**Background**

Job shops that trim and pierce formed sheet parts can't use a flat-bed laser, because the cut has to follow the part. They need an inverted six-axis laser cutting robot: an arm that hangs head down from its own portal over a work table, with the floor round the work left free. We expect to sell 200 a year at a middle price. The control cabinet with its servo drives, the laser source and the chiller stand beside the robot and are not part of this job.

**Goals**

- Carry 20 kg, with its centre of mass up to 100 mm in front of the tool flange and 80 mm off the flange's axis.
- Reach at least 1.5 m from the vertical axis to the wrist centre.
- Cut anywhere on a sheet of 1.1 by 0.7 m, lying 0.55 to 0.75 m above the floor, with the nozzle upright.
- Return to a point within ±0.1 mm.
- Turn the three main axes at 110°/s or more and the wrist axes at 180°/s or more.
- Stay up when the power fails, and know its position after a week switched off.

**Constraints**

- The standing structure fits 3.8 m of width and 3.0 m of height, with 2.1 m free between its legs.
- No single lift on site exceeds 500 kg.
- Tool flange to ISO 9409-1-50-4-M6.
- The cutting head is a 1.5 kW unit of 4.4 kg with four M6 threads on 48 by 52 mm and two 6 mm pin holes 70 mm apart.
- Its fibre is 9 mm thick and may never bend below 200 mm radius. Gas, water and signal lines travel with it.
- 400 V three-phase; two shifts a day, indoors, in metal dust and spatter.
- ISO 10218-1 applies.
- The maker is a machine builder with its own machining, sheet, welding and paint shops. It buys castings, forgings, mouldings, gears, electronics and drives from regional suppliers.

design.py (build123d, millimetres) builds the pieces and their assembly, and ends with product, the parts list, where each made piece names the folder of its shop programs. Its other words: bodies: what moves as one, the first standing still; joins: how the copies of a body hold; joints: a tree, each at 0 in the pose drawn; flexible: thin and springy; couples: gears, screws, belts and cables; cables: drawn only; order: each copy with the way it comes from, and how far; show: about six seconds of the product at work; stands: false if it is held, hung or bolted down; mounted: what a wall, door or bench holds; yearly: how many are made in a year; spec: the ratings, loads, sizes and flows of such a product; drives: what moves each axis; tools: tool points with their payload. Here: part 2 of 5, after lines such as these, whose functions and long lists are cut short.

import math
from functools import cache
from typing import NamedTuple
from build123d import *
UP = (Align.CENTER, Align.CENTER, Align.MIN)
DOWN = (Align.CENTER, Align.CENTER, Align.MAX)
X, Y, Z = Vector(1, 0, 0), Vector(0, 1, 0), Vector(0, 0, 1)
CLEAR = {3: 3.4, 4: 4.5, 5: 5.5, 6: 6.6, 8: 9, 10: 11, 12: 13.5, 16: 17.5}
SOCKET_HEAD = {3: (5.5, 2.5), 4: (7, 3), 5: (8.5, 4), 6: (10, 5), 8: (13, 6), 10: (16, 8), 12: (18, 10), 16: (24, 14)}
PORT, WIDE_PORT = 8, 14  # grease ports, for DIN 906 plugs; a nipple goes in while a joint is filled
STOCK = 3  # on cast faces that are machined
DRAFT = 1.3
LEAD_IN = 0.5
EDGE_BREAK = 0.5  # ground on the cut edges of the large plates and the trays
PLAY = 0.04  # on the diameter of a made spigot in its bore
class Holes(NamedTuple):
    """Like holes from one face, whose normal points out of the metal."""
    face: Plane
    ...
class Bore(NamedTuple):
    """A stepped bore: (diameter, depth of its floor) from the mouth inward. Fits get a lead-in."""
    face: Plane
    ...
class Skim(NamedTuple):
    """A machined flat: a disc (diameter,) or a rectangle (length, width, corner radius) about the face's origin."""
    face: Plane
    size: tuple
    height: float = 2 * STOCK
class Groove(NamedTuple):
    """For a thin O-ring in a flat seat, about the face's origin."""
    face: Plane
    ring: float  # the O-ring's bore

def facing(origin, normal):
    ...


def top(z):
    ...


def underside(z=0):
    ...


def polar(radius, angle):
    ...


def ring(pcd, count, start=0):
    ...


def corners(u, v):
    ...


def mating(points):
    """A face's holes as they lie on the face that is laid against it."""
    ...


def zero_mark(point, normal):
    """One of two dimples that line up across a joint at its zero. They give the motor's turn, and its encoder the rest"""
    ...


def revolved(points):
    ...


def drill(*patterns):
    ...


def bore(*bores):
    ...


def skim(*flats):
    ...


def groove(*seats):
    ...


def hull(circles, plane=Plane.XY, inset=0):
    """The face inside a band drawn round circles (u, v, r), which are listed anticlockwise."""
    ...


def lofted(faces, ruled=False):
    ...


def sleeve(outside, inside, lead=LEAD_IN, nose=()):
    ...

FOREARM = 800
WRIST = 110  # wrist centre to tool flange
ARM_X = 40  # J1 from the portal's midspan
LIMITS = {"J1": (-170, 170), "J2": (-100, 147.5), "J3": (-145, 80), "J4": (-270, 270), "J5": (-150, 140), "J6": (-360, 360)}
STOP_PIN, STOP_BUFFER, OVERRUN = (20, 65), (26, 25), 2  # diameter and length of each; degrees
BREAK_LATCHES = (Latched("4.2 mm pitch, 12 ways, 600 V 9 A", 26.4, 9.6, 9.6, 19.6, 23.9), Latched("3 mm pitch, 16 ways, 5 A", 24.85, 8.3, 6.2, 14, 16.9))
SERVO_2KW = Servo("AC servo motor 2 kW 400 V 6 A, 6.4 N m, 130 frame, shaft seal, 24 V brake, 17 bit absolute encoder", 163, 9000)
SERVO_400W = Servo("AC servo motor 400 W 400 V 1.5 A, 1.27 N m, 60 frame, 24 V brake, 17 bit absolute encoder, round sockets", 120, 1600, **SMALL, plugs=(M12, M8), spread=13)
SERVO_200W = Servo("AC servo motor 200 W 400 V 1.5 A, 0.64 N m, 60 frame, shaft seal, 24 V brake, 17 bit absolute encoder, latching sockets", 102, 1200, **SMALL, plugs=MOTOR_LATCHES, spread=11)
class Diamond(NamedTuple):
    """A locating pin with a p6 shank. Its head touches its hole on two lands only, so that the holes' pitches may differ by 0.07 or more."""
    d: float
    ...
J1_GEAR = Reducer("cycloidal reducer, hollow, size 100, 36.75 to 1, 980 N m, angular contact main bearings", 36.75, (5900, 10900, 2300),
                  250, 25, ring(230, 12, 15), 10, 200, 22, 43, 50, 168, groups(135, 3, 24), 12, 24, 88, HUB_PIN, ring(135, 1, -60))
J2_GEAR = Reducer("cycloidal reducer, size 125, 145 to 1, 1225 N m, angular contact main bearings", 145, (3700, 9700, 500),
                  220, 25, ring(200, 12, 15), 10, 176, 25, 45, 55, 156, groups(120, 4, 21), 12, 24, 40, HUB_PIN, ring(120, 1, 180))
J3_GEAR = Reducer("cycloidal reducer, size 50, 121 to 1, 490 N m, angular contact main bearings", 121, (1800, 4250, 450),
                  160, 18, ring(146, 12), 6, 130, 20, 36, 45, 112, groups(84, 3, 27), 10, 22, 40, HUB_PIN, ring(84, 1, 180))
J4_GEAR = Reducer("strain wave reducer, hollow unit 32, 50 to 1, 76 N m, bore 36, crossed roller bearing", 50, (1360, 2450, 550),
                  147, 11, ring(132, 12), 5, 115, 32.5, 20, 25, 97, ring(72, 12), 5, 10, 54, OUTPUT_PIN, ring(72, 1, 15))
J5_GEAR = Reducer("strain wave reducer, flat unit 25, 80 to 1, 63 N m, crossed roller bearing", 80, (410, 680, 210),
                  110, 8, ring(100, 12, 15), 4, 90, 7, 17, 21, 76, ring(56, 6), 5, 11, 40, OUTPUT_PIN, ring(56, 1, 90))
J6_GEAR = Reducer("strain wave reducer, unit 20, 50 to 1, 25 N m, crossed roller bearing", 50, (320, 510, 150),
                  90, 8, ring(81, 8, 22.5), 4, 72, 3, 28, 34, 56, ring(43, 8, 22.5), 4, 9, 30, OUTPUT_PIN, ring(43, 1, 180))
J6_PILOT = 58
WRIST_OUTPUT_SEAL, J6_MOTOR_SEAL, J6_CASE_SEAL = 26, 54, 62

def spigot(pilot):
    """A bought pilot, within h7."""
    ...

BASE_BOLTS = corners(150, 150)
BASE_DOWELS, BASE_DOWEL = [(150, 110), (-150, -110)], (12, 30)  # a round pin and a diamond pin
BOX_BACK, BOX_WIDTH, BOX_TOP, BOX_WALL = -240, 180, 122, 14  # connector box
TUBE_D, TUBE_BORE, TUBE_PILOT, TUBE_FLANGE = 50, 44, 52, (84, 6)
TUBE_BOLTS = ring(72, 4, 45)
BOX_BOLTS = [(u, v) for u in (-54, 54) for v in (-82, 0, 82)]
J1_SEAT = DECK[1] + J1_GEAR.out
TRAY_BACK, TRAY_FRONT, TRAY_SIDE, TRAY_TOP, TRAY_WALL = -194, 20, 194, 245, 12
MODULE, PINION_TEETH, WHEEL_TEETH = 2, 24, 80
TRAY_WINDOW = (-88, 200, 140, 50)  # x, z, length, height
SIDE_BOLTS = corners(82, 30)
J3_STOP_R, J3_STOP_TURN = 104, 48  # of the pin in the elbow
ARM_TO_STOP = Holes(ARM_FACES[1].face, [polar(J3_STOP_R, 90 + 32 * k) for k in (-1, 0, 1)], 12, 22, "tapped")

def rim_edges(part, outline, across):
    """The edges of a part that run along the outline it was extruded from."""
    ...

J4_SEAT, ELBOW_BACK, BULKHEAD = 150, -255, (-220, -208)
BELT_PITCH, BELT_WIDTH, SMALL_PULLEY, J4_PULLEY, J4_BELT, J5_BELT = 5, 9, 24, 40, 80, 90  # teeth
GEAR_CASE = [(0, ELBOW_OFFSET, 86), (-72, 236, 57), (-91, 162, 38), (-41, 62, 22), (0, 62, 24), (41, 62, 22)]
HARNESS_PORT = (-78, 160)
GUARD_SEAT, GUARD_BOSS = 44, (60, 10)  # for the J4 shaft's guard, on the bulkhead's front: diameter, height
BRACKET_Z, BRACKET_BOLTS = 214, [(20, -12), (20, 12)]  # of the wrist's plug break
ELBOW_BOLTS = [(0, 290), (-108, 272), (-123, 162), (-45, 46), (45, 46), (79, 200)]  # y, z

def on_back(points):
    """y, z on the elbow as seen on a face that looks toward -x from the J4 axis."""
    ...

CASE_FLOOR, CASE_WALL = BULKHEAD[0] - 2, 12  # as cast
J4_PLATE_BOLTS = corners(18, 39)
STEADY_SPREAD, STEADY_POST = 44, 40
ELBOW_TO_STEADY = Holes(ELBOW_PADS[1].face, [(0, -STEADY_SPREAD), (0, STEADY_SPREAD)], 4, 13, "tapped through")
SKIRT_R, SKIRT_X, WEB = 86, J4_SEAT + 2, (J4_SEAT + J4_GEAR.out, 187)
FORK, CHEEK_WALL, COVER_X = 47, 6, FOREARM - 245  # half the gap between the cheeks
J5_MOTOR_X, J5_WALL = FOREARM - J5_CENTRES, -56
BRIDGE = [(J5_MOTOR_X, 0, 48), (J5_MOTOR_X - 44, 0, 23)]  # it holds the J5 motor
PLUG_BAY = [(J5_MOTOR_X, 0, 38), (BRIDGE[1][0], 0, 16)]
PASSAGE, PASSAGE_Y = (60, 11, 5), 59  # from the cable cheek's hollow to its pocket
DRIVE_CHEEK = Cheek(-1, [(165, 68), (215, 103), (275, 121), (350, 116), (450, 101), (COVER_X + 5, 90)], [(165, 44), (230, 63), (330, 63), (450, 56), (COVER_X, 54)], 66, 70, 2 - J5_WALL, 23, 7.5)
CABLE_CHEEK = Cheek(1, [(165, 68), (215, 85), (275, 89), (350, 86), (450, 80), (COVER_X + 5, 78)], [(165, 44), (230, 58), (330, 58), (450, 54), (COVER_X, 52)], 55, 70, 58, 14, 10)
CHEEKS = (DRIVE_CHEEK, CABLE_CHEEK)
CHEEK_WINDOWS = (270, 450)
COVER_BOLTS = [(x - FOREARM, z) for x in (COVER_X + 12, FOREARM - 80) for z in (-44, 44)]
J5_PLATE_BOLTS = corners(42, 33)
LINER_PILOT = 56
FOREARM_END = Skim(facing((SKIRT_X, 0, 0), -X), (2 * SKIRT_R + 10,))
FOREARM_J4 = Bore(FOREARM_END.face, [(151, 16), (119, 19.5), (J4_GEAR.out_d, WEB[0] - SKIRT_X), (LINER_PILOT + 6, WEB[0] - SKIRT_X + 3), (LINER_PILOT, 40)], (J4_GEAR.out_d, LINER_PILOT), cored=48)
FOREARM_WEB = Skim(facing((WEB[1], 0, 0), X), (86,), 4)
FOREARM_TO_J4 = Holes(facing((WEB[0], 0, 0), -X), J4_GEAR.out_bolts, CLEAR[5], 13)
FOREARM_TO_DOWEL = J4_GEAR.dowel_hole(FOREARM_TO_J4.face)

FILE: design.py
CHEEK_SEATS = [Skim(facing((COVER_X + 170, c.side * c.seat, 0), Y * c.side), (340, 180, 10), 26) for c in CHEEKS]
J5_FACE = facing((FOREARM, J5_WALL, 0), -Y)
J5_MOTOR_FACE = facing((J5_MOTOR_X, J5_WALL, 0), -Y)
FOREARM_PADS = [Skim(J5_FACE, (113,)), Skim(J5_MOTOR_FACE, (106, 84, 6))]
FOREARM_J5 = Bore(J5_FACE, [(J5_GEAR.body, 11)], (J5_GEAR.body,), cored=82)
FOREARM_BEARING = Bore(facing((FOREARM, CABLE_CHEEK.floor, 0), Y), [(90, 13)], (90,), cored=82)
FOREARM_TO_J5 = Holes(J5_FACE, J5_GEAR.bolts, 4, 10, "tapped through")
FOREARM_TO_PLATE = Holes(J5_MOTOR_FACE, J5_PLATE_BOLTS, 5, 10, "tapped")
FOREARM_HOLDS = [Holes(facing((FOREARM - 85, c.side * c.floor, 0), Y * c.side), corners(16, 26), 8, 12, "tapped through") for c in CHEEKS]  # they hold the casting on the machine and are then plugged
FOREARM_TO_COVERS = [Holes(facing((FOREARM, c.side * c.seat, 0), Y * c.side), COVER_BOLTS, 4, 9, "tapped") for c in CHEEKS]
FOREARM_TO_CLIPS = [Holes(facing((x, y, -44), -Y), [(0, 0)], 5, 8, "tapped through") for x, y in ((480, -97), (530, -92))]  # for a user's hose clips
FOREARM_MARKS = [zero_mark((SKIRT_X + 5, 0, SKIRT_R), Z), zero_mark((FOREARM, FORK + 5, CABLE_CHEEK.end), Z)]


def cheek_outline(cheek, wall=0):
    """A cheek seen along J5."""
    edge = [(x, z - wall) for x, z in cheek.edge]
    x, z = edge[-1]
    touch = math.degrees(math.atan2(z, x - FOREARM) - math.acos((cheek.end - wall) / math.hypot(x - FOREARM, z)))
    tip = Vector(FOREARM, 0) + Vector(*polar(cheek.end - wall, touch))
    with BuildSketch(Plane.XZ) as outline:
        with BuildLine():
            flank = [Spline(*edge, tangents=((1, 0.4), tip - Vector(x, z))), Line(edge[-1], tip)]
            mirror(flank, Plane.XZ)
            ThreePointArc(tip, (FOREARM + cheek.end - wall, 0), (tip.X, -tip.Y))
            Line(edge[0], (edge[0][0], -edge[0][1]))
        make_face()
    return outline.sketch


def cheek_plan(cheek, z, wall=0):
    """A cheek seen from above, at z from the parting."""
    less = wall + abs(z) * math.tan(math.radians(DRAFT))
    crown = [(x, cheek.side * (y - less)) for x, y in [*cheek.crown, (FOREARM + 80, cheek.seat + 9)]]
    with BuildSketch(Plane.XY.offset(z)) as plan:
        with BuildLine():
            Spline((150, cheek.side * (FORK + 10 + less)), *crown[1:]) if wall else Spline((150, cheek.side * (FORK + 10 - less)), *crown)
            Polyline(crown[-1], (crown[-1][0], cheek.side * (FORK + less)), (150, cheek.side * (FORK + less)), (150, cheek.side * (FORK + 10 + (less if wall else -less))))
        make_face()
    return plan.sketch.face()


def cheek_body(cheek, wall):
    with BuildPart() as body:
        extrude(cheek_outline(cheek, wall), 150, dir=Y * cheek.side)
        add(lofted([cheek_plan(cheek, z, wall) for z in (-70, 0, 70)], ruled=True), mode=Mode.INTERSECT)
    return body.part


def cheek_pocket(cheek, plane):
    """The room under a cheek's cover, with a land for each screw."""
    start = cheek.edge[-1][1] - 9
    with BuildSketch(plane) as pocket:
        add(hull([(COVER_X + 30 - FOREARM, start - 8, 8), (COVER_X + 30 - FOREARM, 8 - start, 8), (0, 0, cheek.end - 8)]))
        with Locations([(x, z + math.copysign(8, z)) for x, z in COVER_BOLTS[2:]]):
            SlotOverall(32, 16, rotation=90, mode=Mode.SUBTRACT)
    return pocket.sketch


@cache
def forearm_outside():
    cheeks = []
    for cheek in CHEEKS:
        with BuildPart() as limb:
            add(cheek_body(cheek, 0))
            fillet([e for e in rim_edges(limb.part, cheek_outline(cheek), Y) if e.center().X > 170 and abs(e.center().Y) > FORK + 8], 8)
        cheeks.append(limb.part)
    with BuildPart() as forearm:
        add(FOREARM_END.face * revolved([(0, STOCK + 2), (SKIRT_R, STOCK - 0.5), (SKIRT_R, -30), (80, -46), (62, -62), (0, -66)]))
        add(cheeks)
        extrude(hull(BRIDGE, Plane.XZ), FORK + 5, both=True)
    return forearm.part


@cache
def forearm_rooms():
    """Both cheeks with their windows, pockets and the bridge, and the hub. The belt's pocket is shut off from its cheek's hollow."""
    hollows = []
    for cheek in CHEEKS:
        with BuildPart() as hollow:
            add(cheek_body(cheek, CHEEK_WALL))
            with Locations((228, 0, 0)):
                Box(COVER_X - 8 - 228, 300, 300, align=(Align.MIN, Align.CENTER, Align.CENTER), mode=Mode.INTERSECT)
            extrude(cheek_pocket(cheek, facing((FOREARM, cheek.side * cheek.floor, 0), Y * cheek.side)), 50, dir=Y * cheek.side)
        hollows.append(hollow.part)
    with BuildPart() as room:
        add(hollows)
        with BuildSketch(facing((COVER_X - 15, PASSAGE_Y, 0), X)):
            RectangleRounded(*PASSAGE)
        extrude(amount=50)
        extrude(hull(PLUG_BAY, Plane.XZ.offset(FORK - 2)), FORK + CABLE_CHEEK.floor, dir=Y)
        with BuildSketch([facing((x, 0, 0), Y) for x in CHEEK_WINDOWS]):
            SlotOverall(70, 40)
        extrude(amount=FORK + CHEEK_WALL + 4, both=True)
        with BuildSketch([facing((x, 0, 0), Y) for x in (J5_MOTOR_X, FOREARM)]):
            Circle(FOREARM_J5.cored / 2)
        extrude(amount=66, both=True)
    hub = FOREARM_END.face * revolved([(0, 40), (71, 40), (71, -13), (44, -13), (44, -20), (24, -20), (24, -37), (45, -37), (46, -70), (0, -72)])
    return room.part, hub


def make_forearm():
    with BuildPart() as forearm:
        add(forearm_outside())
        add(list(forearm_rooms()), mode=Mode.SUBTRACT)
        skim(FOREARM_END, FOREARM_WEB, *CHEEK_SEATS, *FOREARM_PADS)
        bore(FOREARM_J4, FOREARM_J5, FOREARM_BEARING)
        drill(FOREARM_TO_J4, FOREARM_TO_J5, FOREARM_TO_PLATE, *FOREARM_TO_COVERS, *FOREARM_HOLDS, FOREARM_TO_DOWEL, *FOREARM_TO_CLIPS, *FOREARM_MARKS)
    return forearm.part


# ---------------------------------------------------------------- covers
COVER_WALL, COVER_DRAFT = 4, math.tan(math.radians(2))
ELBOW_LID, HARNESS, GLAND = 50, 32, 40  # the elbow cover's height; the sleeved harness, and its gland's thread
GASKET, GASKET_GAP = 1, 0.8  # as cut, and squeezed
COVER_SEAT = Skim(facing((0, 0, 0), -Z), (420, 320, 10))


def cover_outline(cheek, corner=5):
    """Origin on J5."""
    x, z = COVER_X + 0.5 + corner - FOREARM, cheek.edge[-1][1] - corner
    return [(x, z, corner), (x, -z, corner), (0, 0, cheek.end)]


def cheek_cover_holes(cheek):
    return Holes(facing((0, 0, cheek.lid), Z), COVER_BOLTS, CLEAR[4], cheek.lid + 1, sink=(8, cheek.lid - 8))


def cheek_cover_outside(cheek):
    with BuildPart() as cover:
        add(lofted([hull(cover_outline(cheek), top(z), (z + STOCK) * COVER_DRAFT) for z in (-STOCK, cheek.lid)], ruled=True))
        fillet(cover.faces().sort_by(Axis.Z)[-1].edges(), 3)
    return cover.part


def cover_room(outline, height, bosses, boss, radius):
    """Under a cover, round the bosses of its screws."""
    with BuildPart() as room:
        add(lofted([hull(outline, top(z), COVER_WALL + 0.5 + (z + STOCK) * COVER_DRAFT) for z in (-STOCK, height - COVER_WALL)], ruled=True))
        fillet(room.faces().sort_by(Axis.Z)[-1].edges(), radius)
        with Locations([(u, v, -STOCK) for u, v in bosses.at]):
            Cone(boss, boss + 1, height + STOCK, align=UP, mode=Mode.SUBTRACT)
    return room.part


def cheek_cover_room(cheek):
    return cover_room(cover_outline(cheek, 17), cheek.lid, cheek_cover_holes(cheek), cheek.boss, 2)


def cheek_cover(cheek):
    with BuildPart() as cover:
        add(cheek_cover_outside(cheek))
        add(cheek_cover_room(cheek), mode=Mode.SUBTRACT)
        skim(CHEEK_COVER_SEAT)
        drill(cheek_cover_holes(cheek))
    return cover.part


CHEEK_COVER_SEAT = Skim(facing((-90, 0, 0), -Z), (340, 160, 10))


def make_belt_cover():
    return cheek_cover(DRIVE_CHEEK)


def make_cable_cover():
    return cheek_cover(CABLE_CHEEK)


def cheek_gasket(cheek):
    opening = cheek_pocket(cheek, Plane.XY)
    with BuildPart() as gasket:
        with BuildSketch():
            add(hull(cover_outline(cheek)))
            add(opening, mode=Mode.SUBTRACT)
            with Locations(COVER_BOLTS):
                Circle(CLEAR[4] / 2, mode=Mode.SUBTRACT)
        extrude(amount=GASKET)
    return gasket.part


def make_belt_cover_gasket():
    return cheek_gasket(DRIVE_CHEEK)


def make_cable_cover_gasket():
    return cheek_gasket(CABLE_CHEEK)


# The elbow cover lies on ELBOW_REAR's face, with its origin on J4.
ELBOW_LID_OUTLINE = [(*uv, c[2]) for uv, c in zip(on_back([c[:2] for c in GEAR_CASE]), GEAR_CASE)][::-1]
ELBOW_LID_HOLES = Holes(facing((0, 0, ELBOW_LID), Z), on_back(ELBOW_BOLTS), CLEAR[5], ELBOW_LID + 1, sink=(16, ELBOW_LID - 11))
ELBOW_LID_PORT = Bore(facing((*on_back([HARNESS_PORT])[0], ELBOW_LID), Z), [(GLAND + 0.5, 8)], cored=0)


def elbow_cover_outside():
    with BuildPart() as cover:
        add(lofted([hull(ELBOW_LID_OUTLINE, top(z), (z + STOCK) * COVER_DRAFT) for z in (-STOCK, ELBOW_LID)], ruled=True))
        fillet(cover.faces().sort_by(Axis.Z)[-1].edges(), 12)
    return cover.part


def elbow_cover_room():
    return cover_room(ELBOW_LID_OUTLINE, ELBOW_LID, ELBOW_LID_HOLES, 12, 8)


def make_elbow_cover():
    with BuildPart() as cover:
        add(elbow_cover_outside())
        add(elbow_cover_room(), mode=Mode.SUBTRACT)
        skim(COVER_SEAT)
        bore(ELBOW_LID_PORT)
        drill(ELBOW_LID_HOLES)
    return cover.part


def make_elbow_cover_gasket():
    with BuildSketch() as blank:
        add(hull(ELBOW_LID_OUTLINE))
        add(hull(ELBOW_LID_OUTLINE, inset=CASE_WALL), mode=Mode.SUBTRACT)
        with Locations(ELBOW_LID_HOLES.at):
            Circle(CLEAR[5] / 2, mode=Mode.SUBTRACT)
    return flat(blank.sketch, GASKET)


# ---------------------------------------------------------------- wrist: J5 along y through its origin, J6 along x
WRIST_R, WRIST_BOSS_R, WRIST_NOSE, WRIST_TAIL, WRIST_SIDE = 45, 42, 50, -76, 45
J5_SEAT = J5_WALL - J5_GEAR.flange
J5_OUT = J5_SEAT + J5_GEAR.out
J6_SEAT = WRIST_NOSE + 14
TRUNNION_PILOT, TRUNNION_BORE, TRUNNION_D = 38, 30, 70
TRUNNION_BOLTS = ring(56, 6, 30)
J6_DOWELS, WRIST_DOWEL = [(38.5, 0), (0, 38.5)], (4, 10)
LID_BOLTS = J6_GEAR.bolts[::2]

WRIST_FACES = [Skim(facing((0, -WRIST_SIDE, 0), -Y), (92,)), Skim(facing((0, WRIST_SIDE, 0), Y), (92,)), Skim(facing((WRIST_NOSE, 0, 0), X), (100,)), Skim(facing((WRIST_TAIL, 0, 0), -X), (100,))]
WRIST_J5 = Bore(WRIST_FACES[0].face, [(J5_GEAR.out_d, WRIST_SIDE + J5_OUT)], (J5_GEAR.out_d,))
WRIST_GROOVE = Groove(facing((0, J5_OUT, 0), -Y), WRIST_OUTPUT_SEAL)
WRIST_TRUNNION = Bore(WRIST_FACES[1].face, [(TRUNNION_PILOT, 3), (TRUNNION_BORE, 15)], (TRUNNION_PILOT,))
J5_HEADS = -37  # where the J5 output screws bear
WRIST_TO_J5 = Holes(WRIST_FACES[1].face, J5_GEAR.out_bolts, CLEAR[5], WRIST_SIDE - J5_OUT + 1, sink=(9.5, WRIST_SIDE - J5_HEADS))
WRIST_TO_TRUNNION = Holes(WRIST_FACES[1].face, TRUNNION_BOLTS, 5, 20, "tapped through")
WRIST_TO_J6 = Holes(WRIST_FACES[2].face, J6_GEAR.bolts, 4, 10, "tapped")
WRIST_DOWELS = Holes(WRIST_FACES[2].face, J6_DOWELS, 4, 6, "reamed")
WRIST_TO_LID = Holes(WRIST_FACES[3].face, mating(LID_BOLTS), 4, 9, "tapped")
WRIST_TO_DOWEL = J5_GEAR.dowel_hole(WRIST_FACES[0].face.offset(-WRIST_SIDE - J5_OUT))
WRIST_MARK = zero_mark((0, WRIST_SIDE - 5, WRIST_BOSS_R), Z)


def wrist_outside():
    with BuildPart() as wrist:
        Cylinder(WRIST_R, 200, rotation=(0, 90, 0))
        Cylinder(WRIST_BOSS_R, 200, rotation=(90, 0, 0))
        with BuildSketch():
            with Locations(((WRIST_NOSE + WRIST_TAIL) / 2, 0)):
                Rectangle(WRIST_NOSE - WRIST_TAIL + 2 * STOCK, 2 * (WRIST_SIDE + STOCK))
        extrude(amount=2 * WRIST_R, taper=DRAFT, both=True, mode=Mode.INTERSECT)
    return wrist.part


def wrist_tunnel():
    """The J6 motor's plugs lie at its rear end, right under the lid."""
    with BuildSketch() as tunnel:
        RectangleRounded(SERVO_200W.frame + 3.5, SERVO_200W.frame + 3.5, 11)
        with Locations((30, 0)):  # way for the J6 motor's leads
            RectangleRounded(19, 20, 4)
    return tunnel.sketch


def wrist_room():
    with BuildPart() as room:
        extrude(Plane.YZ * wrist_tunnel(), 100, both=True)
    return room.part


def make_wrist_body():
    with BuildPart() as wrist:
        add(wrist_outside())
        add(wrist_room(), mode=Mode.SUBTRACT)
        skim(*WRIST_FACES)
        bore(WRIST_J5, WRIST_TRUNNION)
        groove(WRIST_GROOVE)
        drill(WRIST_TO_J5, WRIST_TO_TRUNNION, WRIST_TO_J6, WRIST_DOWELS, WRIST_TO_LID, WRIST_TO_DOWEL, WRIST_MARK)
    return wrist.part


# ---------------------------------------------------------------- turned pieces: steps of (diameter, z where it ends)
class Turned(NamedTuple):
    outside: list
    inside: list
    holes: tuple = ()
    grooves: tuple = ()
    nose: tuple = ()

    @property
    def length(self):
        return self.outside[-1][1]


def turned(shape, *marks):
    with BuildPart() as piece:
        add(sleeve(shape.outside, shape.inside, nose=shape.nose))
        groove(*shape.grooves)
        drill(*shape.holes, *marks)
    return piece.part


TUBE_LENGTH, TUBE_TRACK, TUBE_NOSE = 172, 140, (5, 20)  # the lip seal's track is hardened and plunge-ground, and its lead-in is to DIN 3760
CABLE_TUBE = Turned([(TUBE_FLANGE[0], TUBE_FLANGE[1]), (TUBE_PILOT - PLAY, 24), (TUBE_D + 1, TUBE_TRACK), (TUBE_D, TUBE_LENGTH)], [(TUBE_BORE, TUBE_LENGTH)],
                    (Holes(underside(), TUBE_BOLTS, CLEAR[5], 7),), nose=TUBE_NOSE)
WHEEL_Z, WHEEL_FACE, WHEEL_BOLTS = 147, 22, ring(76, 6)
WHEEL = Turned([(MODULE * (WHEEL_TEETH + 2), WHEEL_FACE + 2), (64, 35), (60.02, 45)], [(J1_GEAR.core - 1 + PLAY / 2, 3), (54, 45)],
               (Holes(top(WHEEL_FACE + 2), WHEEL_BOLTS, CLEAR[5], WHEEL_FACE, sink=(9.5, 6)),))
PINION_Z, PINION_SEAT = 149, 10.5
PINION_WASHER = (8.4, 30, 4)  # it clamps the pinion against the motor shaft's collar: bore, diameter, thickness
PINION = Turned([(MODULE * (PINION_TEETH + 2), WHEEL_FACE + 2), (36, 46)], [(PINION_WASHER[1] + 1, PINION_SEAT), (SERVO_2KW.shaft + 0.02, 46)])
J4_INPUT_END = J4_SEAT - J4_GEAR.depth - 7
J4_SHAFT_BOLTS = ring(45, 6)
J4_SHAFT_LENGTH = J4_INPUT_END + 2.5 - ELBOW_BACK - 3
J4_SHAFT = Turned([(60, 8.5), (36.5, J4_INPUT_END + 2.5 - BULKHEAD[0] - 7), (35.01, J4_INPUT_END + 2.5 - BULKHEAD[0]), (34.97, J4_SHAFT_LENGTH)], [(J4_GEAR.core - 1 + PLAY, 2.5), (30, J4_SHAFT_LENGTH)],
                  (Holes(top(8.5), J4_SHAFT_BOLTS, CLEAR[4], 7),))
GUARD_LENGTH, GUARD_COLLAR = 180, 2  # it keeps the J3 and J4 motors' leads off the J4 shaft, and is longer than they can reach
SHAFT_GUARD = Turned([(46.8, GUARD_COLLAR), (GUARD_SEAT + 0.08, 14), (GUARD_SEAT - 0.1, GUARD_LENGTH)], [(40, GUARD_LENGTH)])
LINER_D, LINER_WALL, LINER_LENGTH = 28, 1.5, WEB[0] + 14 - BULKHEAD[0] + STEADY_POST + 7
LINER_BUSH = Turned([(LINER_PILOT + 5.5, 2.9), (LINER_PILOT + 0.08, 14)], [(LINER_D + 0.1, 14)])
TRUNNION_Y, BEARING_Y = WRIST_SIDE - 2.8, 48
TRUNNION_WEB = (20, 9, 13)  # holds the J6 leads' grommet: bore, z from and to
TRUNNION = Turned([(TRUNNION_PILOT - PLAY, 2.8), (TRUNNION_D + 0.02, 15.8), (TRUNNION_D + 5, 18.8)], [(TRUNNION_BORE, TRUNNION_WEB[1]), (TRUNNION_WEB[0], TRUNNION_WEB[2]), (TRUNNION_BORE, 18.8)],
                  (Holes(top(18.8), TRUNNION_BOLTS, CLEAR[5], 17, sink=(9.5, 6)),))
J6_FLANGE = Turned([(2 * WRIST_R, 14)], [(SERVO_200W.pilot + PLAY, 10.5), (J6_PILOT + PLAY, 14)],
                   (Holes(underside(), J6_GEAR.bolts, CLEAR[4], 15), Holes(underside(), SERVO_200W.bolts, 5, 8.5, "tapped"), Holes(underside(), mating(J6_DOWELS), 4.02, 6, "reamed")),
                   (Groove(underside(), J6_MOTOR_SEAL), Groove(top(14), J6_CASE_SEAL)))
# ISO 9409-1-50-4-M6
ISO_BOLTS, ISO_DOWEL, ISO_PILOT = ring(50, 4, 45), [(25, 0)], 31.5
TOOL_FLANGE_X = J6_SEAT + J6_GEAR.out - 2
FLANGE_T = WRIST - TOOL_FLANGE_X

TOOL_FLANGE = Turned([(63, FLANGE_T)], [(J6_GEAR.out_d + PLAY, 2), (0, FLANGE_T - 6), (ISO_PILOT + 0.02, FLANGE_T)],
                     (Holes(top(FLANGE_T), J6_GEAR.out_bolts, CLEAR[4], FLANGE_T - 1, sink=(7.5, 6)), Holes(top(FLANGE_T), ISO_BOLTS, 6, FLANGE_T - 1, "tapped through"), Holes(top(FLANGE_T), ISO_DOWEL, 6, 7, "reamed"),
                      J6_GEAR.dowel_hole(underside(2))), (Groove(underside(2), WRIST_OUTPUT_SEAL),))
# J6's grease goes in at the motor flange's rim and out through the tool flange's web.
J6_PORTS = Holes(facing((-WRIST_R, 0, 6.5), -X), [(0, 0)], PORT, 21, "port"), Holes(top(FLANGE_T - 6), [(0, 0)], PORT, 13, "port")
J6_FLANGE_MARK, TOOL_FLANGE_MARK = zero_mark((WRIST_R, 0, 9), X), zero_mark((TOOL_FLANGE.outside[0][0] / 2, 0, 4), X)
STOP = Turned([(STOP_PIN[0] + 0.04, STOP_PIN[1])], [(0, STOP_PIN[1])])
BACKLASH = 0.04


def tooth_gaps(teeth):
    """All gaps of an involute spur gear, 20 degrees; a tooth points along x."""
    pitch_r = MODULE * teeth / 2
    base_r, root_r, tip_r = pitch_r * math.cos(math.radians(20)), pitch_r - 1.25 * MODULE, pitch_r + MODULE + 0.5
    involute = lambda r: math.degrees(math.tan(a := math.acos(min(base_r / r, 1))) - a)
    half = 90 / teeth + math.degrees(BACKLASH / 2 / pitch_r) - involute(pitch_r)
    start = max(base_r, root_r + 0.6)
    flank = [polar(r, half + involute(r)) for r in (start + (tip_r - start) * k / 2 for k in range(3))]
    root = polar(root_r, half + involute(start) - math.degrees(0.2 / root_r))
    with BuildSketch() as gap:
        with BuildLine():
            side = [ThreePointArc(*flank), Line(root, flank[0])]
            mirror(side, Plane.XZ)
            Line(root, (root[0], -root[1]))
            Line(flank[2], (flank[2][0], -flank[2][1]))
        make_face()
    return [gap.sketch.face().rotate(Axis.Z, 360 * (k + 0.5) / teeth) for k in range(teeth)]


def spur_gear(shape, teeth):
    with BuildPart() as gear:
        add(turned(shape))
        extrude(tooth_gaps(teeth), shape.outside[0][1], dir=Z, mode=Mode.SUBTRACT)
    return gear.part


def make_j1_wheel():
    return spur_gear(WHEEL, WHEEL_TEETH)


KEYWAY_TO, KEYWAY_WIDTH = SERVO_2KW.shaft / 2 + 2.8, SERVO_2KW.key + 0.02  # DIN 6885, 6 x 6


def make_j1_pinion():
    with BuildPart() as pinion:
        add(spur_gear(PINION, PINION_TEETH))
        Box(KEYWAY_TO, KEYWAY_WIDTH, PINION.length, align=(Align.MIN, Align.CENTER, Align.MIN), mode=Mode.SUBTRACT)
    return pinion.part


def make_cable_tube():
    return turned(CABLE_TUBE)


FLAT_R, FLAT_Z = 17, J4_SHAFT.outside[2][1] + 9
SHAFT_FLAT = Skim(facing((FLAT_R, 0, FLAT_Z), X), (14, 30, 1))  # for the pulley's set screw


def make_j4_shaft():
    with BuildPart() as shaft:
        add(turned(J4_SHAFT))
        skim(SHAFT_FLAT)
    return shaft.part


def make_shaft_guard():
    return turned(SHAFT_GUARD)


def make_liner_bush():
    return turned(LINER_BUSH)


def make_trunnion():
    return turned(TRUNNION)


def make_j6_motor_flange():
    return turned(J6_FLANGE, J6_PORTS[0], J6_FLANGE_MARK)


def make_tool_flange():
    return turned(TOOL_FLANGE, J6_PORTS[1], TOOL_FLANGE_MARK)


def make_stop_pin():
    return turned(STOP)


def make_liner():
    with BuildPart() as liner:
        with BuildSketch():
            Circle(LINER_D / 2)
            Circle(LINER_D / 2 - LINER_WALL, mode=Mode.SUBTRACT)
        extrude(amount=LINER_LENGTH)
    return liner.part


# ---------------------------------------------------------------- motor plates and head adapter
MOTOR_PLATE = 6
PLATE_BORE = Bore(top(MOTOR_PLATE), [(SERVO_400W.pilot + PLAY, MOTOR_PLATE + 1)], (SERVO_400W.pilot + PLAY,), cored=46)
PLATE_TO_MOTOR = Holes(top(MOTOR_PLATE), SERVO_400W.bolts, 5, MOTOR_PLATE + 1, "tapped through")
J4_PLATE, J5_PLATE = ((70, 94), J4_PLATE_BOLTS), ((100, 80), J5_PLATE_BOLTS)


def motor_plate_blank(size, bolts):
    """The slots tension the belt."""
    with BuildSketch() as blank:
        RectangleRounded(*size, 6)
        Circle(PLATE_BORE.cored / 2, mode=Mode.SUBTRACT)
        with Locations(bolts):
            SlotOverall(8, CLEAR[5], mode=Mode.SUBTRACT)
    return blank.sketch


def motor_plate(plate):
    with BuildPart() as piece:
        extrude(motor_plate_blank(*plate), MOTOR_PLATE)
        bore(PLATE_BORE)
        drill(PLATE_TO_MOTOR)
    return piece.part


def make_j4_motor_plate():
    return motor_plate(J4_PLATE)


def make_j5_motor_plate():
    return motor_plate(J5_PLATE)


# The adapter's origin is the tool flange's centre; its x runs toward the nozzle.
HEAD_SIDE, ADAPTER_T, ADAPTER_END, ADAPTER_SPIGOT = 76, 14, 150, 4
ADAPTER_PILOT = ISO_PILOT - 0.02
HEAD_BOLTS = [(x, y) for x in (88, 136) for y in (-26, 26)]
HEAD_DOWELS, HEAD_PIN = [(70, 0), (140, 0)], Diamond(6, 7, 7, 5.99, 1, 4.5)  # a round pin and a diamond pin
ADAPTER_TO_FLANGE = Holes(top(ADAPTER_T), ISO_BOLTS, CLEAR[6], ADAPTER_T + 1, sink=(11, 7))
ADAPTER_TO_HEAD = Holes(underside(), HEAD_BOLTS, CLEAR[6], ADAPTER_T + 1, sink=(11, 6.5))
ADAPTER_DOWEL = Holes(underside(), ISO_DOWEL, 6.02, 8, "reamed")
ADAPTER_TO_DOWELS = Holes(top(ADAPTER_T), HEAD_DOWELS, HEAD_PIN.d, HEAD_PIN.shank, "reamed")
ADAPTER_OUTLINE = [(0, 0, 36), (ADAPTER_END - 6, -30, 6), (ADAPTER_END - 6, 30, 6)]


def make_head_adapter():
    with BuildPart() as adapter:
        extrude(hull(ADAPTER_OUTLINE), ADAPTER_T, dir=Z)
        Cylinder(ADAPTER_PILOT / 2, ADAPTER_SPIGOT, align=DOWN)
        chamfer(adapter.edges().sort_by(Axis.Z)[0], LEAD_IN)
        drill(ADAPTER_TO_FLANGE, ADAPTER_TO_HEAD, ADAPTER_DOWEL, ADAPTER_TO_DOWELS)
    return adapter.part


# ---------------------------------------------------------------- flat pieces of the arm
def flat(sketch, thickness):
    with BuildPart() as piece:
        extrude(sketch, thickness, dir=Z)
    return piece.part


def pierced(size, radius, *patterns, centre=(0, 0)):
    """A rectangle with round holes: each pattern is (diameter, places)."""
    with BuildSketch() as blank:
        with Locations(centre):
            RectangleRounded(*size, radius)
        for d, places in patterns:
            with Locations(places):
                Circle(d / 2, mode=Mode.SUBTRACT)
    return blank.sketch


SIDE_T, BOOM_PLATE_T, PANEL_T, LID_T = 3, 6, 3, 2
BOOM_PLATE_LOW = 145  # how far it reaches past the middle of the tray's window
POWER_AT, POWER_CUTOUT, POWER_BOLTS = (-22, 20), (35, 82, 2), corners(16, 51.5)  # heavy-duty housing, size 16B
ENCODER_AT, ENCODER_HOLE, ENCODER_BOLTS = (-22, -57), 29, corners(13.5, 13.5)  # circular shell 18
SIDE_PLATE, SIDE_STUD = (260, 88), (-129, 0)
BOARD_SIZE, BOARD_U, BOARD_BOLTS, BOARD_GAP = (40, 136), 24, corners(15, 63), 10


def make_side_plate():
    """It ends flush with the tray's rim, clear of the upper arm on its stop."""
    return flat(pierced(SIDE_PLATE, 6, (CLEAR[6], SIDE_BOLTS), (CLEAR[8], [SIDE_STUD]), centre=(-28, TRAY_TOP - TRAY_WINDOW[1] - SIDE_PLATE[1] / 2)), SIDE_T)


def make_boom_plate():
    """Its y points toward the mounting plate."""
    return flat(pierced((204, 43 + BOOM_PLATE_LOW), 6, (CLEAR[6], SIDE_BOLTS), centre=(0, (43 - BOOM_PLATE_LOW) / 2)), BOOM_PLATE_T)


PANEL_STANDOFFS = [(BOARD_U + u, v) for u, v in BOARD_BOLTS]
PANEL_TO_SOCKETS = [Holes(top(PANEL_T), [(u + a, v + b) for a, b in bolts], d, PANEL_T + 1, "tapped through") for (u, v), bolts, d in ((POWER_AT, POWER_BOLTS, 4), (ENCODER_AT, ENCODER_BOLTS, 3))]


def connector_plate_blank():
    with BuildSketch() as blank:
        add(pierced((BOX_TOP - 2, BOX_WIDTH), 5, (CLEAR[5], BOX_BOLTS), (ENCODER_HOLE, [ENCODER_AT]), (CLEAR[3], PANEL_STANDOFFS)))
        with Locations(POWER_AT):
            RectangleRounded(*POWER_CUTOUT, mode=Mode.SUBTRACT)
    return blank.sketch


def make_connector_plate():
    with BuildPart() as plate:
        extrude(connector_plate_blank(), PANEL_T)
        drill(*PANEL_TO_SOCKETS)
    return plate.part


def disc(d, *patterns):
    """With round holes: each pattern is (diameter, places)."""
    with BuildSketch() as blank:
        Circle(d / 2)
        for hole, places in patterns:
            with Locations(places):
                Circle(hole / 2, mode=Mode.SUBTRACT)
    return blank.sketch


def wrist_lid_blank():
    return disc(2 * WRIST_R, (CLEAR[4], WRIST_TO_LID.at))


def make_wrist_lid():
    return flat(wrist_lid_blank(), LID_T)


def make_wrist_lid_gasket():
    with BuildSketch() as blank:
        add(wrist_lid_blank())
        add(wrist_tunnel(), rotation=90, mode=Mode.SUBTRACT)
    return flat(blank.sketch, GASKET)


SEAL_T, SEAL_X = 5, COVER_X + 7
WRIST_LEADS, SEAL_WAYS = (6, 5), [(7, -7), (25, 17)]  # power and encoder; where those of J5 and of J6 cross the seal


def make_lead_seal():
    """Shuts the passage round the wrist's four leads, and grips them."""
    return flat(pierced((PASSAGE[0] + 1, PASSAGE[1] + 1), PASSAGE[2] + 0.5, *[(d - 0.2, [(z, 0)]) for ways in SEAL_WAYS for d, z in zip(WRIST_LEADS, ways)]), SEAL_T)


SPACER_T, RING_T, BLOCK_T, BLOCK_WIDTH = BEARING_Y - WRIST_SIDE, 6, 12, 28


def make_bearing_spacer():
    """Clamps the J5 bearing's inner ring against the trunnion's shoulder."""
    return flat(disc(TRUNNION_D + 6, (TRUNNION_D + 0.4, [(0, 0)])), SPACER_T)


def pressure_ring(gear):
    """Spreads the output screws' preload over the aluminium hub."""
    pcd, width = 2 * math.hypot(*gear.out_bolts[0]), 2 * gear.out_screw + 4
    return flat(disc(pcd + width, (pcd - width, [(0, 0)]), (CLEAR[gear.out_screw], gear.out_bolts)), RING_T)


def make_j2_pressure_ring():
    return pressure_ring(J2_GEAR)


def make_j3_pressure_ring():
    return pressure_ring(J3_GEAR)


def make_j3_stop_block():
    """Lies on the upper arm's inner face, and fills the part of the pin's circle that J3 may not enter."""
    half = math.degrees(math.asin(STOP_BUFFER[0] / 2 / J3_STOP_R))
    start, end = LIMITS["J3"][1] + OVERRUN + half - J3_STOP_TURN, 360 + LIMITS["J3"][0] - OVERRUN - half - J3_STOP_TURN
    with BuildSketch() as blank:
        add(disc(2 * J3_STOP_R + BLOCK_WIDTH, (2 * J3_STOP_R - BLOCK_WIDTH, [(0, 0)]), (CLEAR[12], ARM_TO_STOP.at)))
        Polygon((0, 0), *[polar(2 * J3_STOP_R, angle) for angle in (start, (start + end) / 2, end)], align=None, mode=Mode.INTERSECT)
    return flat(blank.sketch, BLOCK_T)


STEADY_T = 5


def make_liner_steady():
    """A plain bearing for the liner's free end, which keeps it off the spinning J4 shaft."""
    ends = ELBOW_TO_STEADY.at
    with BuildSketch() as blank:
        add(hull([(*ends[0], 7), (0, 0, 21), (*ends[1], 7), (0, 0, 21)]))
        Circle(LINER_D / 2 + 0.2, mode=Mode.SUBTRACT)
        with Locations(ends):
            Circle(CLEAR[4] / 2, mode=Mode.SUBTRACT)
    return flat(blank.sketch, STEADY_T)


BRACKET, BRACKET_T = (30, 42, 62), 2  # foot, width, height
BREAK_HEIGHTS, PANEL_PLAY = (28, 51), 0.15  # of the power and the encoder socket over the foot


def panel_cutout(plug):
    return plug.width + 2.8, plug.height + 0.8


def make_plug_bracket():
    """Carries the sockets at which the wrist's leads part from the harness, so that the J4 belt can be taken off over them."""
    foot, width, height = BRACKET
    with BuildPart() as bracket:
        with BuildSketch(Plane.XZ):
            RectangleRounded(2 * foot, 2 * height, 2 * BRACKET_T, align=Align.MIN)
            with Locations((BRACKET_T, BRACKET_T)):
                RectangleRounded(2 * foot, 2 * height, BRACKET_T, align=Align.MIN, mode=Mode.SUBTRACT)
            Rectangle(foot, height, align=Align.MIN, mode=Mode.INTERSECT)
        extrude(amount=width / 2, both=True)
        for plug, z in zip(BREAK_LATCHES, BREAK_HEIGHTS):
            with Locations((0, 0, z)):
                Box(3 * BRACKET_T, *panel_cutout(plug), mode=Mode.SUBTRACT)
        drill(Holes(top(BRACKET_T), BRACKET_BOLTS, CLEAR[4], BRACKET_T))
    return bracket.part


BOARD_T, BOARD_CORNER, BOARD_PLUG_X, BOARD_CELL_X = 1.6, 2, -12, 9
HOLDER_HOLES = [(BOARD_CELL_X + 6 * side, 23.25 * side) for side in (-1, 1)]  # of the AA cell holder


def make_battery_board():
    return flat(pierced(BOARD_SIZE, BOARD_CORNER, (3.2, BOARD_BOLTS), (2.65, HOLDER_HOLES)), BOARD_T)


# ---------------------------------------------------------------- portal
TUBE, TUBE_WALL, TUBE_CORNER = 250, 10, 16
SPAN, PLATE = 3350, 20
COLUMN_X = SPAN / 2 - TUBE / 2
BEAM_Z = 2390
COLUMN_TOP = BEAM_Z - 2 * PLATE
FOOT, ANCHORS = (500, 700), corners(200, 320)
GUSSET, GUSSET_X, GUSSET_T = (215, 470), 100, 15
JOINT_PLATE, JOINT_X, JOINT_BOLTS = (640, 390), 1375, [(x, y) for x in (-255, -85, 85, 255) for y in (-162, 162)]
KNEE, KNEE_Y, KNEE_T = [(65, 0), (345, 0), (345, -78), (85, -425), (0, -425), (0, -65)], 98, 15
END_RIB, END_RIB_X, RIB_T = (66, 155), (1065, 1370, 1668), 12
MIDDLE_RIB, MIDDLE_RIB_X = (120, 232), 196
MIDDLE_SNIPE = 50  # the ribs bridge the base bolts' threads, so that no weld comes near them
MOUNT, MOUNT_STOCK, MOUNT_T = (500, 600), 30, 28  # its underside and pin holes are cut in one set-up after welding
END_PLATE_T = 6
TRAY, TRAY_T, TRAY_X, TRAY_Z = (1245, 56, 76), 2, 300, 2574
TRAY_LIP = 30  # the leg that is welded to the beam
HOOK_D, HOOK_DROP, HOOK_R, HOOK_OUT, HOOK_TIP = 6, 90, 15, 32, 24
HOOKS = [(COLUMN_X, 1486), (-1568, 1497)]  # x, z; the pendant hangs on the second
MOUNT_Z = BEAM_Z - MOUNT_T
MOUNT_TO_BASE = Holes(underside(), [(ARM_X + x, y) for x, y in BASE_BOLTS], 16, MOUNT_T + 1, "tapped through")
MOUNT_TO_DOWELS = Holes(underside(), [(ARM_X - y, x) for x, y in BASE_DOWELS], BASE_DOWEL[0], BASE_DOWEL[1] / 2)  # milled and reamed, with flat floors
MOUNT_HOLDS = [Holes(underside(), [(ARM_X + x, y) for x, y in corners(75, 150)], *size) for size in ((14, 4, "blind"), (8, MOUNT_T + 1))]  # for sunk screws that hold it on the machine; the base covers them
MOUNT_TO_CLIPS = Holes(facing((0, MOUNT[1] / 2, MOUNT_T / 2), Y), [(-224, 0), (-158, 0)], 6, 12, "tapped")


def tube(side, wall, radius, length):
    with BuildPart() as piece:
        with BuildSketch():
            RectangleRounded(side, side, radius)
            RectangleRounded(side - 2 * wall, side - 2 * wall, radius - wall, mode=Mode.SUBTRACT)
        extrude(amount=length)
    return piece.part


def dressed(plate):
    """The outline is broken on both faces."""
    with BuildPart() as piece:
        add(plate)
        faces = piece.faces().sort_by(Axis.Z)
        chamfer([*faces[0].outer_wire().edges(), *faces[-1].outer_wire().edges()], EDGE_BREAK)
    return piece.part


def plate_of(points, thickness):
    with BuildSketch() as blank:
        Polygon(*points, align=None)
    return flat(blank.sketch, thickness)


def rib(size, thickness, land, snipe=0):
    """A triangle with blunt tips; its heel is sniped for the weld."""
    heel = snipe or land
    return plate_of([(heel, 0), (size[0], 0), (size[0], land), (land, size[1]), (0, size[1]), (0, heel)], thickness)


def make_column():
    return tube(TUBE, TUBE_WALL, TUBE_CORNER, COLUMN_TOP - PLATE)


def make_beam():
    return tube(TUBE, TUBE_WALL, TUBE_CORNER, SPAN)


def foot_plate_blank():
    return pierced(FOOT, 30, (25, ANCHORS), (40, [(0, 0)]))  # the middle hole vents the column


def make_foot_plate():
    return dressed(flat(foot_plate_blank(), PLATE))


JOINT_HOLES = Holes(top(PLATE), JOINT_BOLTS, CLEAR[16], PLATE + 1)


def joint_plate_blank():
    return pierced(JOINT_PLATE, 5)


def make_joint_plate():
    with BuildPart() as plate:
        extrude(joint_plate_blank(), PLATE)
        drill(JOINT_HOLES)
    return dressed(plate.part)


def foot_gusset_blank():
    return rib(GUSSET, GUSSET_T, 12)


def make_foot_gusset():
    return dressed(foot_gusset_blank())


def knee_plate_blank():
    return plate_of(KNEE[::-1], KNEE_T)


def make_knee_plate():
    return dressed(knee_plate_blank())


def make_end_rib():
    return rib(END_RIB, RIB_T, 8)


def make_middle_rib():
    return rib(MIDDLE_RIB, RIB_T, 8, MIDDLE_SNIPE)


def make_end_plate():
    return flat(pierced((TUBE - TUBE_WALL, TUBE - TUBE_WALL), 11, (8, [(0, -95)])), END_PLATE_T)  # with a vent


def mounting_plate_blank():
    return pierced(MOUNT, 5)


def make_mounting_plate():
    with BuildPart() as plate:
        extrude(mounting_plate_blank(), MOUNT_T)
        drill(MOUNT_TO_BASE, MOUNT_TO_DOWELS, *MOUNT_HOLDS, MOUNT_TO_CLIPS)
    return dressed(plate.part)


def make_cable_tray():
    length, width, height = TRAY
    with BuildPart() as tray:
        with BuildSketch(Plane.YZ):
            RectangleRounded(width, 2 * height, 2 * TRAY_T, align=(Align.CENTER, Align.MIN))
            with Locations((0, TRAY_T)):
                RectangleRounded(width - 2 * TRAY_T, 2 * height, TRAY_T, align=(Align.CENTER, Align.MIN), mode=Mode.SUBTRACT)
            with Locations((0, height)):
                Rectangle(2 * width, 2 * height, align=(Align.CENTER, Align.MIN), mode=Mode.SUBTRACT)
            with Locations((0, TRAY_LIP)):
                Rectangle(width, height, align=Align.MIN, mode=Mode.SUBTRACT)
        extrude(amount=length)
        chamfer(tray.edges().filter_by(Axis.X).filter_by_position(Axis.Z, TRAY_LIP - 1, height + 1), EDGE_BREAK)
    return tray.part


def bent_rod(d, radius, *points):
    with BuildPart() as rod:
        with BuildLine() as path:
            FilletPolyline(*points, radius=radius)
        with BuildSketch(Plane(points[0], z_dir=Vector(points[1]) - Vector(points[0]))):
            Circle(d / 2)
        sweep(path=path.wire())
    return rod.part


HOOK_PATH = [(0, 0, 0), (0, 0, -HOOK_DROP - HOOK_R), (0, -HOOK_OUT, -HOOK_DROP - HOOK_R), (0, -HOOK_OUT - HOOK_TIP, HOOK_TIP - HOOK_DROP - HOOK_R)]


def make_hook():
    return bent_rod(HOOK_D, HOOK_R, *HOOK_PATH)


# ---------------------------------------------------------------- table
TABLE, TABLE_AT, TABLE_TOP = (1310, 800, 650), Pos(-20, -500, 0), 6
RAIL, RAIL_WALL, RAIL_CORNER, LOW_RAIL = 40, 3, 4, 240


def table_top_blank():
    return pierced(TABLE[:2], 3)


def make_table_top():
    return dressed(flat(table_top_blank(), TABLE_TOP))


def make_table_leg():
    return tube(RAIL, RAIL_WALL, RAIL_CORNER, TABLE[2] - TABLE_TOP)


def make_long_rail():
    return tube(RAIL, RAIL_WALL, RAIL_CORNER, TABLE[0] - 2 * RAIL)


def make_short_rail():
    return tube(RAIL, RAIL_WALL, RAIL_CORNER, TABLE[1] - 2 * RAIL)


# ---------------------------------------------------------------- boom for the balancer
ANGLE, ANGLE_WALL = 40, 4
BOOM_ROOT, BOOM_RISE, BOOM_TURN = (-32, 335), 18, 60  # x, z on the turret; degrees
STUB, BOOM = 125, 530
ROD_D, ROD_LAP, ROD_TIP, ROD_BEND = 10, 90, 50, 15
ROD_OUT = 225
BOOM_CAP, BOOM_CAP_T = (210, 60), 3
BALANCER_OUT = 65  # beyond the boom's end


def angle_bar(length, start=0, end=0):
    """Along x, heel on the axis, one leg toward +y and one toward +z; the ends are mitred."""
    with BuildPart() as bar:
        with BuildSketch(Plane.YZ.offset(-ANGLE)):
            Polygon((0, 0), (ANGLE, 0), (ANGLE, ANGLE_WALL), (ANGLE_WALL, ANGLE_WALL), (ANGLE_WALL, ANGLE), (0, ANGLE), align=None)
        extrude(amount=length + 2 * ANGLE, dir=X)
        split(bisect_by=Plane((0, 0, 0), z_dir=(*polar(1, -start), 0)), keep=Keep.TOP)
        split(bisect_by=Plane((length, 0, 0), z_dir=(*polar(1, -end), 0)), keep=Keep.BOTTOM)
    return bar.part


def make_boom_stub():
    return angle_bar(STUB, end=-BOOM_TURN / 2)


def make_boom():
    return angle_bar(BOOM, start=BOOM_TURN / 2)


ROD_PATH = [(0, 0, 0), (ROD_LAP + ROD_OUT, 0, 0), (ROD_LAP + ROD_OUT, 0, -ROD_TIP)]


def make_boom_cap():
    with BuildSketch() as blank:
        RectangleRounded(*BOOM_CAP, 3)
        with GridLocations(64, 1, 3, 1), Locations((0, 20)):  # for cable ties
            SlotOverall(44, 7, mode=Mode.SUBTRACT)
    return flat(blank.sketch, BOOM_CAP_T)


def make_boom_rod():
    return bent_rod(ROD_D, ROD_BEND, *ROD_PATH)


# ---------------------------------------------------------------- bought: motors and reducers
def servo_section(servo):
    """An octagon whose cut corners pass the flange screws, with cooling grooves."""
    with BuildSketch() as section:
        Rectangle(servo.frame, servo.frame)
        Rectangle(corner := servo.pcd - SOCKET_HEAD[servo.screw][0] - 2, corner, rotation=45, mode=Mode.INTERSECT)
        if servo.frame > 100:
            with PolarLocations(servo.frame / 2, 4), GridLocations(1, 26, 1, 2):
                Rectangle(6, 5, mode=Mode.SUBTRACT)
    return section.sketch


def servo_ends(servo):
    """z of the stator's rear face and of the brake's."""
    return -0.72 * (servo.length - servo.cap[1]), servo.cap[1] - servo.length


def keyed_socket(d, height):
    with BuildPart() as socket:
        Cylinder(d / 2, height, align=UP)
        with BuildSketch(Plane.XY.offset(height)):
            Circle(d / 2 - 1.2)
            with Locations((d / 2 - 1.2, 0)):
                Rectangle(2.5, 2, mode=Mode.SUBTRACT)
        extrude(amount=-4, mode=Mode.SUBTRACT)
    return socket.part


HOUSING_WALL, CATCH, BARB, PANEL_SET = 1.1, (3, 1), 0.7, 6  # length and height of the catch; how far the panel lies behind a socket's mouth


def keyed_nose(plug, play=0):
    """One corner is cut, so that the plug goes in one way only."""
    with BuildSketch() as nose:
        Rectangle(plug.width - 2 * HOUSING_WALL + play, plug.height - 2 * HOUSING_WALL + play)
        chamfer(nose.vertices().group_by(Axis.Y)[0].sort_by(Axis.X)[0], 2)
    return nose.sketch


def latched_socket(plug, panel=0):
    """Origin on its mouth; the catch is toward +y. On a panel it has a collar in front and two sprung ears behind."""
    side, back = plug.height / 2 + 0.2, -PANEL_SET - panel
    with BuildPart() as socket:
        Box(plug.width, 2 * side, plug.socket, align=DOWN)
        with BuildSketch(Plane.YZ):
            Polygon((side, 0), (side, -CATCH[0]), (side + CATCH[1], -CATCH[0]), align=None)
        extrude(amount=1.7, both=True)
        if panel:
            edge = panel_cutout(plug)[0] / 2
            with Locations((0, 0, -PANEL_SET)):
                Box(2 * edge + 3, 2 * side, 1, align=UP)
                Box(2 * (edge - PANEL_PLAY), 2 * side, panel - 0.5, align=DOWN)
            with BuildSketch(Plane.XZ):
                ear = Polygon((plug.width / 2, back - 8), (edge + BARB, back - 0.1), (edge + BARB - 0.9, back - 0.1), (plug.width / 2, back - 4.5), align=None)
                mirror(ear, Plane.YZ)
            extrude(amount=2, both=True)
        extrude(keyed_nose(plug, 0.2), -plug.lap - 0.2, mode=Mode.SUBTRACT)
    return socket.part


def latched_plug(plug):
    """Origin on the socket's mouth."""
    side, tail = plug.height / 2, plug.length - plug.lap
    arm, hook = side + CATCH[1] + 0.4, side + 0.2 + CATCH[1] - BARB
    with BuildPart() as housing:
        Box(plug.width, plug.height, tail, align=UP)
        extrude(keyed_nose(plug), -plug.lap)
        with BuildSketch(Plane.YZ):  # the latch rocks on a web, and a thumb on its tail lifts the hook
            Polygon((side, 3.2), (arm, 3.2), (arm, -CATCH[0] - 0.1), (hook, -CATCH[0] - 0.1), (arm, -CATCH[0] - 1.7), (arm + 1, -CATCH[0] - 1.7), (arm + 1, tail), (arm, tail), (arm, 4), (side, 4), align=None)
        extrude(amount=1.7, both=True)
    return housing.part


def round_plug(plug, lead):
    """Origin on the socket's face."""
    r, tail = plug.d / 2, plug.length - plug.lap
    return revolved([(0, 0), (plug.thread / 2, 0), (plug.thread / 2, -plug.lap), (r, -plug.lap), (r, 0.2 * tail), (r - 1.5, 0.2 * tail), (r - 1.5, 0.7 * tail), (r - 0.5, 0.7 * tail), (r - 0.5, 0.9 * tail),
                     (lead / 2 + 1.5, tail), (lead / 2, tail), (lead / 2, tail - 4), (0, tail - 4)])


def servo_sockets(servo):
    """The faces of the power and the encoder socket. They differ in size, so that their plugs can't be swapped. Latching ones lie flat on the motor's end."""
    sides = -servo.spread, servo.spread
    if servo.latched:
        return [Plane((3, y, -servo.length - plug.height / 2 - 0.2), x_dir=-Y, z_dir=X) for y, plug in zip(sides, servo.plugs)]
    x, z = (servo.frame / 2 + 14, servo_ends(servo)[1] + 18) if servo.frame > 100 else (servo.frame / 2 - 1, 7 - servo.length)
    return [facing((x, y, z), X) for y in sides]


def add_sockets(servo, height=22):
    for face, plug in zip(servo_sockets(servo), servo.plugs):
        add(face * latched_socket(plug) if servo.latched else face.offset(-height) * keyed_socket(plug.thread, height))


def servo_stator(servo):
    rear = servo_ends(servo)[0]
    with BuildPart() as stator:
        with BuildSketch():
            Rectangle(servo.frame, servo.frame)
            Circle(servo.pcd / 2 + servo.screw * (1.1 if servo.frame > 100 else 0.85), mode=Mode.INTERSECT)
            with Locations(servo.bolts):
                Circle(CLEAR[servo.screw] / 2, mode=Mode.SUBTRACT)
        extrude(amount=-servo.flange)
        extrude(servo_section(servo), rear)
        add(sleeve([(spigot(servo.pilot), servo.flange * 0.4)], [(0, servo.flange * 0.4)]))
        with Locations((0, 0, rear + 8)):
            Cylinder(0.28 * servo.frame, -rear - 18, align=UP, mode=Mode.SUBTRACT)
        Cylinder(servo.shaft / 2 + 3.05, 2 * servo.length, mode=Mode.SUBTRACT)
    return stator.part


def servo_rotor(servo):
    rear, brake = servo_ends(servo)
    journal, drum, half = servo.shaft / 2 + 3, 0.28 * servo.frame - 0.5, servo.shaft / 2
    collar = servo.flange * 0.8
    with BuildPart() as rotor:
        add(revolved([(0, brake - 8), (4, brake - 8), (4, brake + 5), (drum, brake + 5), (drum, brake + 10), (journal, brake + 10), (journal, rear + 8.1), (drum, rear + 8.1), (drum, -10.1),
                      (journal, -10.1), (journal, rotor_collar(servo)), (half, rotor_collar(servo)), (half, servo.reach - 0.5), (half - 0.5, servo.reach), (0, servo.reach)]))
        with BuildSketch(Plane.YZ):  # parallel key, DIN 6885
            with Locations((0, (servo.reach + collar) / 2 + 1)):
                SlotOverall(servo.reach - collar - 6, servo.key, rotation=90)
        extrude(amount=half + servo.key * 0.4)
        drill(servo.end_hole)
    return rotor.part


def rotor_collar(servo):
    return 10 if servo.frame > 100 else 5


def servo_brake(servo):
    rear, brake = servo_ends(servo)
    with BuildPart() as body:
        extrude(Plane.XY.offset(brake) * servo_section(servo), rear - brake)
        add(revolved([(0, brake), (4.5, brake), (4.5, brake + 4.7), (0.28 * servo.frame, brake + 4.7), (0.28 * servo.frame, brake + 10.3), (servo.shaft / 2 + 4, brake + 10.3), (servo.shaft / 2 + 4, rear), (0, rear)]), mode=Mode.SUBTRACT)
        if servo.frame > 100:
            add_sockets(servo)
    return body.part


def servo_encoder(servo):
    with BuildPart() as cap:
        with Locations((0, 0, -servo.length)):
            Cylinder(servo.cap[0] / 2, servo.cap[1], align=UP)
        fillet(cap.edges().sort_by(Axis.Z)[0], 2)
        with Locations((0, 0, servo_ends(servo)[1])):
            Cylinder(4.1, 9, align=DOWN, mode=Mode.SUBTRACT)
        if servo.frame < 100:
            add_sockets(servo)
    return cap.part


def reducer_race(gear):
    """z from and to, and outer radius, of the main bearing's inner race."""
    return 1, gear.top - 3, gear.out_d / 2 + (gear.body - gear.out_d) / 4


def reducer_case(gear):
    low, high, race = reducer_race(gear)
    pilot = J6_PILOT if gear is J6_GEAR else gear.body
    with BuildPart() as case:
        add(sleeve([(spigot(pilot), gear.depth), (gear.od, gear.depth + gear.flange), (spigot(gear.body), gear.depth + gear.top)], [(0, gear.depth + gear.top)]).moved(Pos(0, 0, -gear.depth)))
        add(revolved([(0, -gear.depth), (gear.core / 2 + 0.5, -gear.depth), (gear.core / 2 + 0.5, 2 - gear.depth), (pilot / 2 - 6, 2 - gear.depth), (pilot / 2 - 6, low - 0.05), (race + 0.05, low - 0.05), (race + 0.05, high + 0.05), (gear.out_d / 2 + 0.1, high + 0.05), (gear.out_d / 2 + 0.1, gear.top), (0, gear.top)]), mode=Mode.SUBTRACT)
        drill(Holes(top(gear.flange), gear.bolts, CLEAR[gear.screw], gear.flange + 0.01))
    return case.part


def reducer_output(gear):
    """The carrier of the cycloid wheels, or the flexspline with the bearing's inner ring."""
    low, high, race = reducer_race(gear)
    r, core = spigot(gear.out_d) / 2, gear.core / 2
    inner = (J6_PILOT if gear is J6_GEAR else gear.body) / 2 - 6.5
    way = {J1_GEAR.name: 28, J4_GEAR.name: 18}.get(gear.name, 10)
    with BuildPart() as output:
        add(revolved([(core, 2.5 - gear.depth), (inner, 2.5 - gear.depth), (inner, low), (race, low), (race, high), (r, high), (r, gear.out - 0.5), (r - 0.5, gear.out), (way, gear.out), (way, gear.out - 4), (core, gear.out - 4)]))
        drill(reducer_threads(gear), Holes(top(gear.out), gear.dowel_at, gear.dowel.d, gear.dowel.head + 1, "reamed"))
    return output.part


def reducer_threads(gear):
    return Holes(top(gear.out), gear.out_bolts, gear.out_screw, gear.out_thread, "tapped")

def input_gear(gear, servo, motor_gap):
    """Sits on the motor's keyed shaft, and a screw draws it against the collar; motor_gap is from the reducer's seat back to the motor's flange."""
    start, end = rotor_collar(servo) - motor_gap, servo.reach - motor_gap
    with BuildPart() as piece:
        with Locations((0, 0, start)):
            Cylinder(gear.core / 2 - 0.1, gear.out - 4.2 - start, align=UP)
            Cylinder(servo.shaft / 2 + 0.01, end - start + 0.5, align=UP, mode=Mode.SUBTRACT)
            Box(servo.shaft / 2 + servo.key * 0.45, servo.key + 0.02, end - start + 0.5, align=(Align.MIN, Align.CENTER, Align.MIN), mode=Mode.SUBTRACT)
        drill(Holes(top(gear.out), [(0, 0)], CLEAR[servo.end[0]], gear.out - end, sink=(SOCKET_HEAD[servo.end[0]][0] + 2, gear.out - end - servo.grip)))
    return piece.part


J1_SLEEVE_END = J1_SEAT - WHEEL_Z - 3
J1_SLEEVE_HOLES = Holes(underside(J1_SLEEVE_END), WHEEL_BOLTS, 5, 12, "tapped")
J4_INPUT_HOLES = Holes(underside(J4_INPUT_END - J4_SEAT), J4_SHAFT_BOLTS, 4, 8, "tapped")
J5_PULLEY_BOLTS, J5_PULLEY_BORE = ring(20, 4, 45), 8
J5_INPUT_HOLES = Holes(underside(-J5_GEAR.depth - 2), J5_PULLEY_BOLTS, 4, 8, "tapped")


def input_sleeve(gear, way, holes):
    with BuildPart() as piece:
        with BuildSketch(top(holes.face.origin.Z)):
            Circle(gear.core / 2 - 0.5)
            if way:
                Circle(way / 2, mode=Mode.SUBTRACT)
        extrude(amount=gear.out - 4.2 - holes.face.origin.Z)
        with BuildSketch(top(3 - gear.depth)):  # the wave generator's or crankshafts' bearing
            Circle(gear.core / 2 - 0.05)
            Circle(gear.core / 2 - 1, mode=Mode.SUBTRACT)
        extrude(amount=gear.depth + 6)
        with BuildSketch(top(2.05 - gear.depth)):  # retaining ring
            Circle(gear.core / 2 + 2)
            Circle(gear.core / 2 - 1, mode=Mode.SUBTRACT)
        extrude(amount=0.4)
        if not way:  # a stub centres the pulley
            with Locations(holes.face):
                add(sleeve([(spigot(J5_PULLEY_BORE), 8)], [(0, 8)]))
        drill(holes)
    return piece.part


# ---------------------------------------------------------------- bought: belts and pulleys, HTD 5M
TOOTH_DEPTH, LAND = 2.16, 0.57
PULLEY_FLANGE, PULLEY_FACE = 1.5, BELT_WIDTH + 2
PULLEY_WIDTH = PULLEY_FACE + 2 * PULLEY_FLANGE
BELT_PLANE = 24  # from a motor's flange
MOTOR_HUB, J4_HUB = BELT_PLANE - PULLEY_WIDTH / 2 - 8, BELT_PLANE - PULLEY_WIDTH / 2


def pitch_radius(teeth):
    return teeth * BELT_PITCH / 2 / math.pi


def pulley_body(teeth, hub_d, hub, bore_d, flanged=False):
    """The belt's middle is at z = 0 and the hub below it. Only the motor's pulley has flanges: the belt is hooked over that one, and slid onto the other."""
    r, face = pitch_radius(teeth) - LAND, PULLEY_FACE if flanged else PULLEY_WIDTH
    with BuildPart() as pulley:
        with BuildSketch(top(-face / 2)):
            Circle(r)
            with PolarLocations(r, teeth):
                SlotOverall(2 * TOOTH_DEPTH, 3.3, mode=Mode.SUBTRACT)
        extrude(amount=face)
        if flanged:
            with Locations([(0, 0, side * (PULLEY_FACE + PULLEY_FLANGE) / 2) for side in (-1, 1)]):
                Cylinder(r + 2.5, PULLEY_FLANGE)
        if hub:
            with Locations((0, 0, -PULLEY_WIDTH / 2)):
                Cylinder(hub_d / 2, hub, align=DOWN)
        Cylinder(bore_d / 2, 100, mode=Mode.SUBTRACT)
    return pulley.part
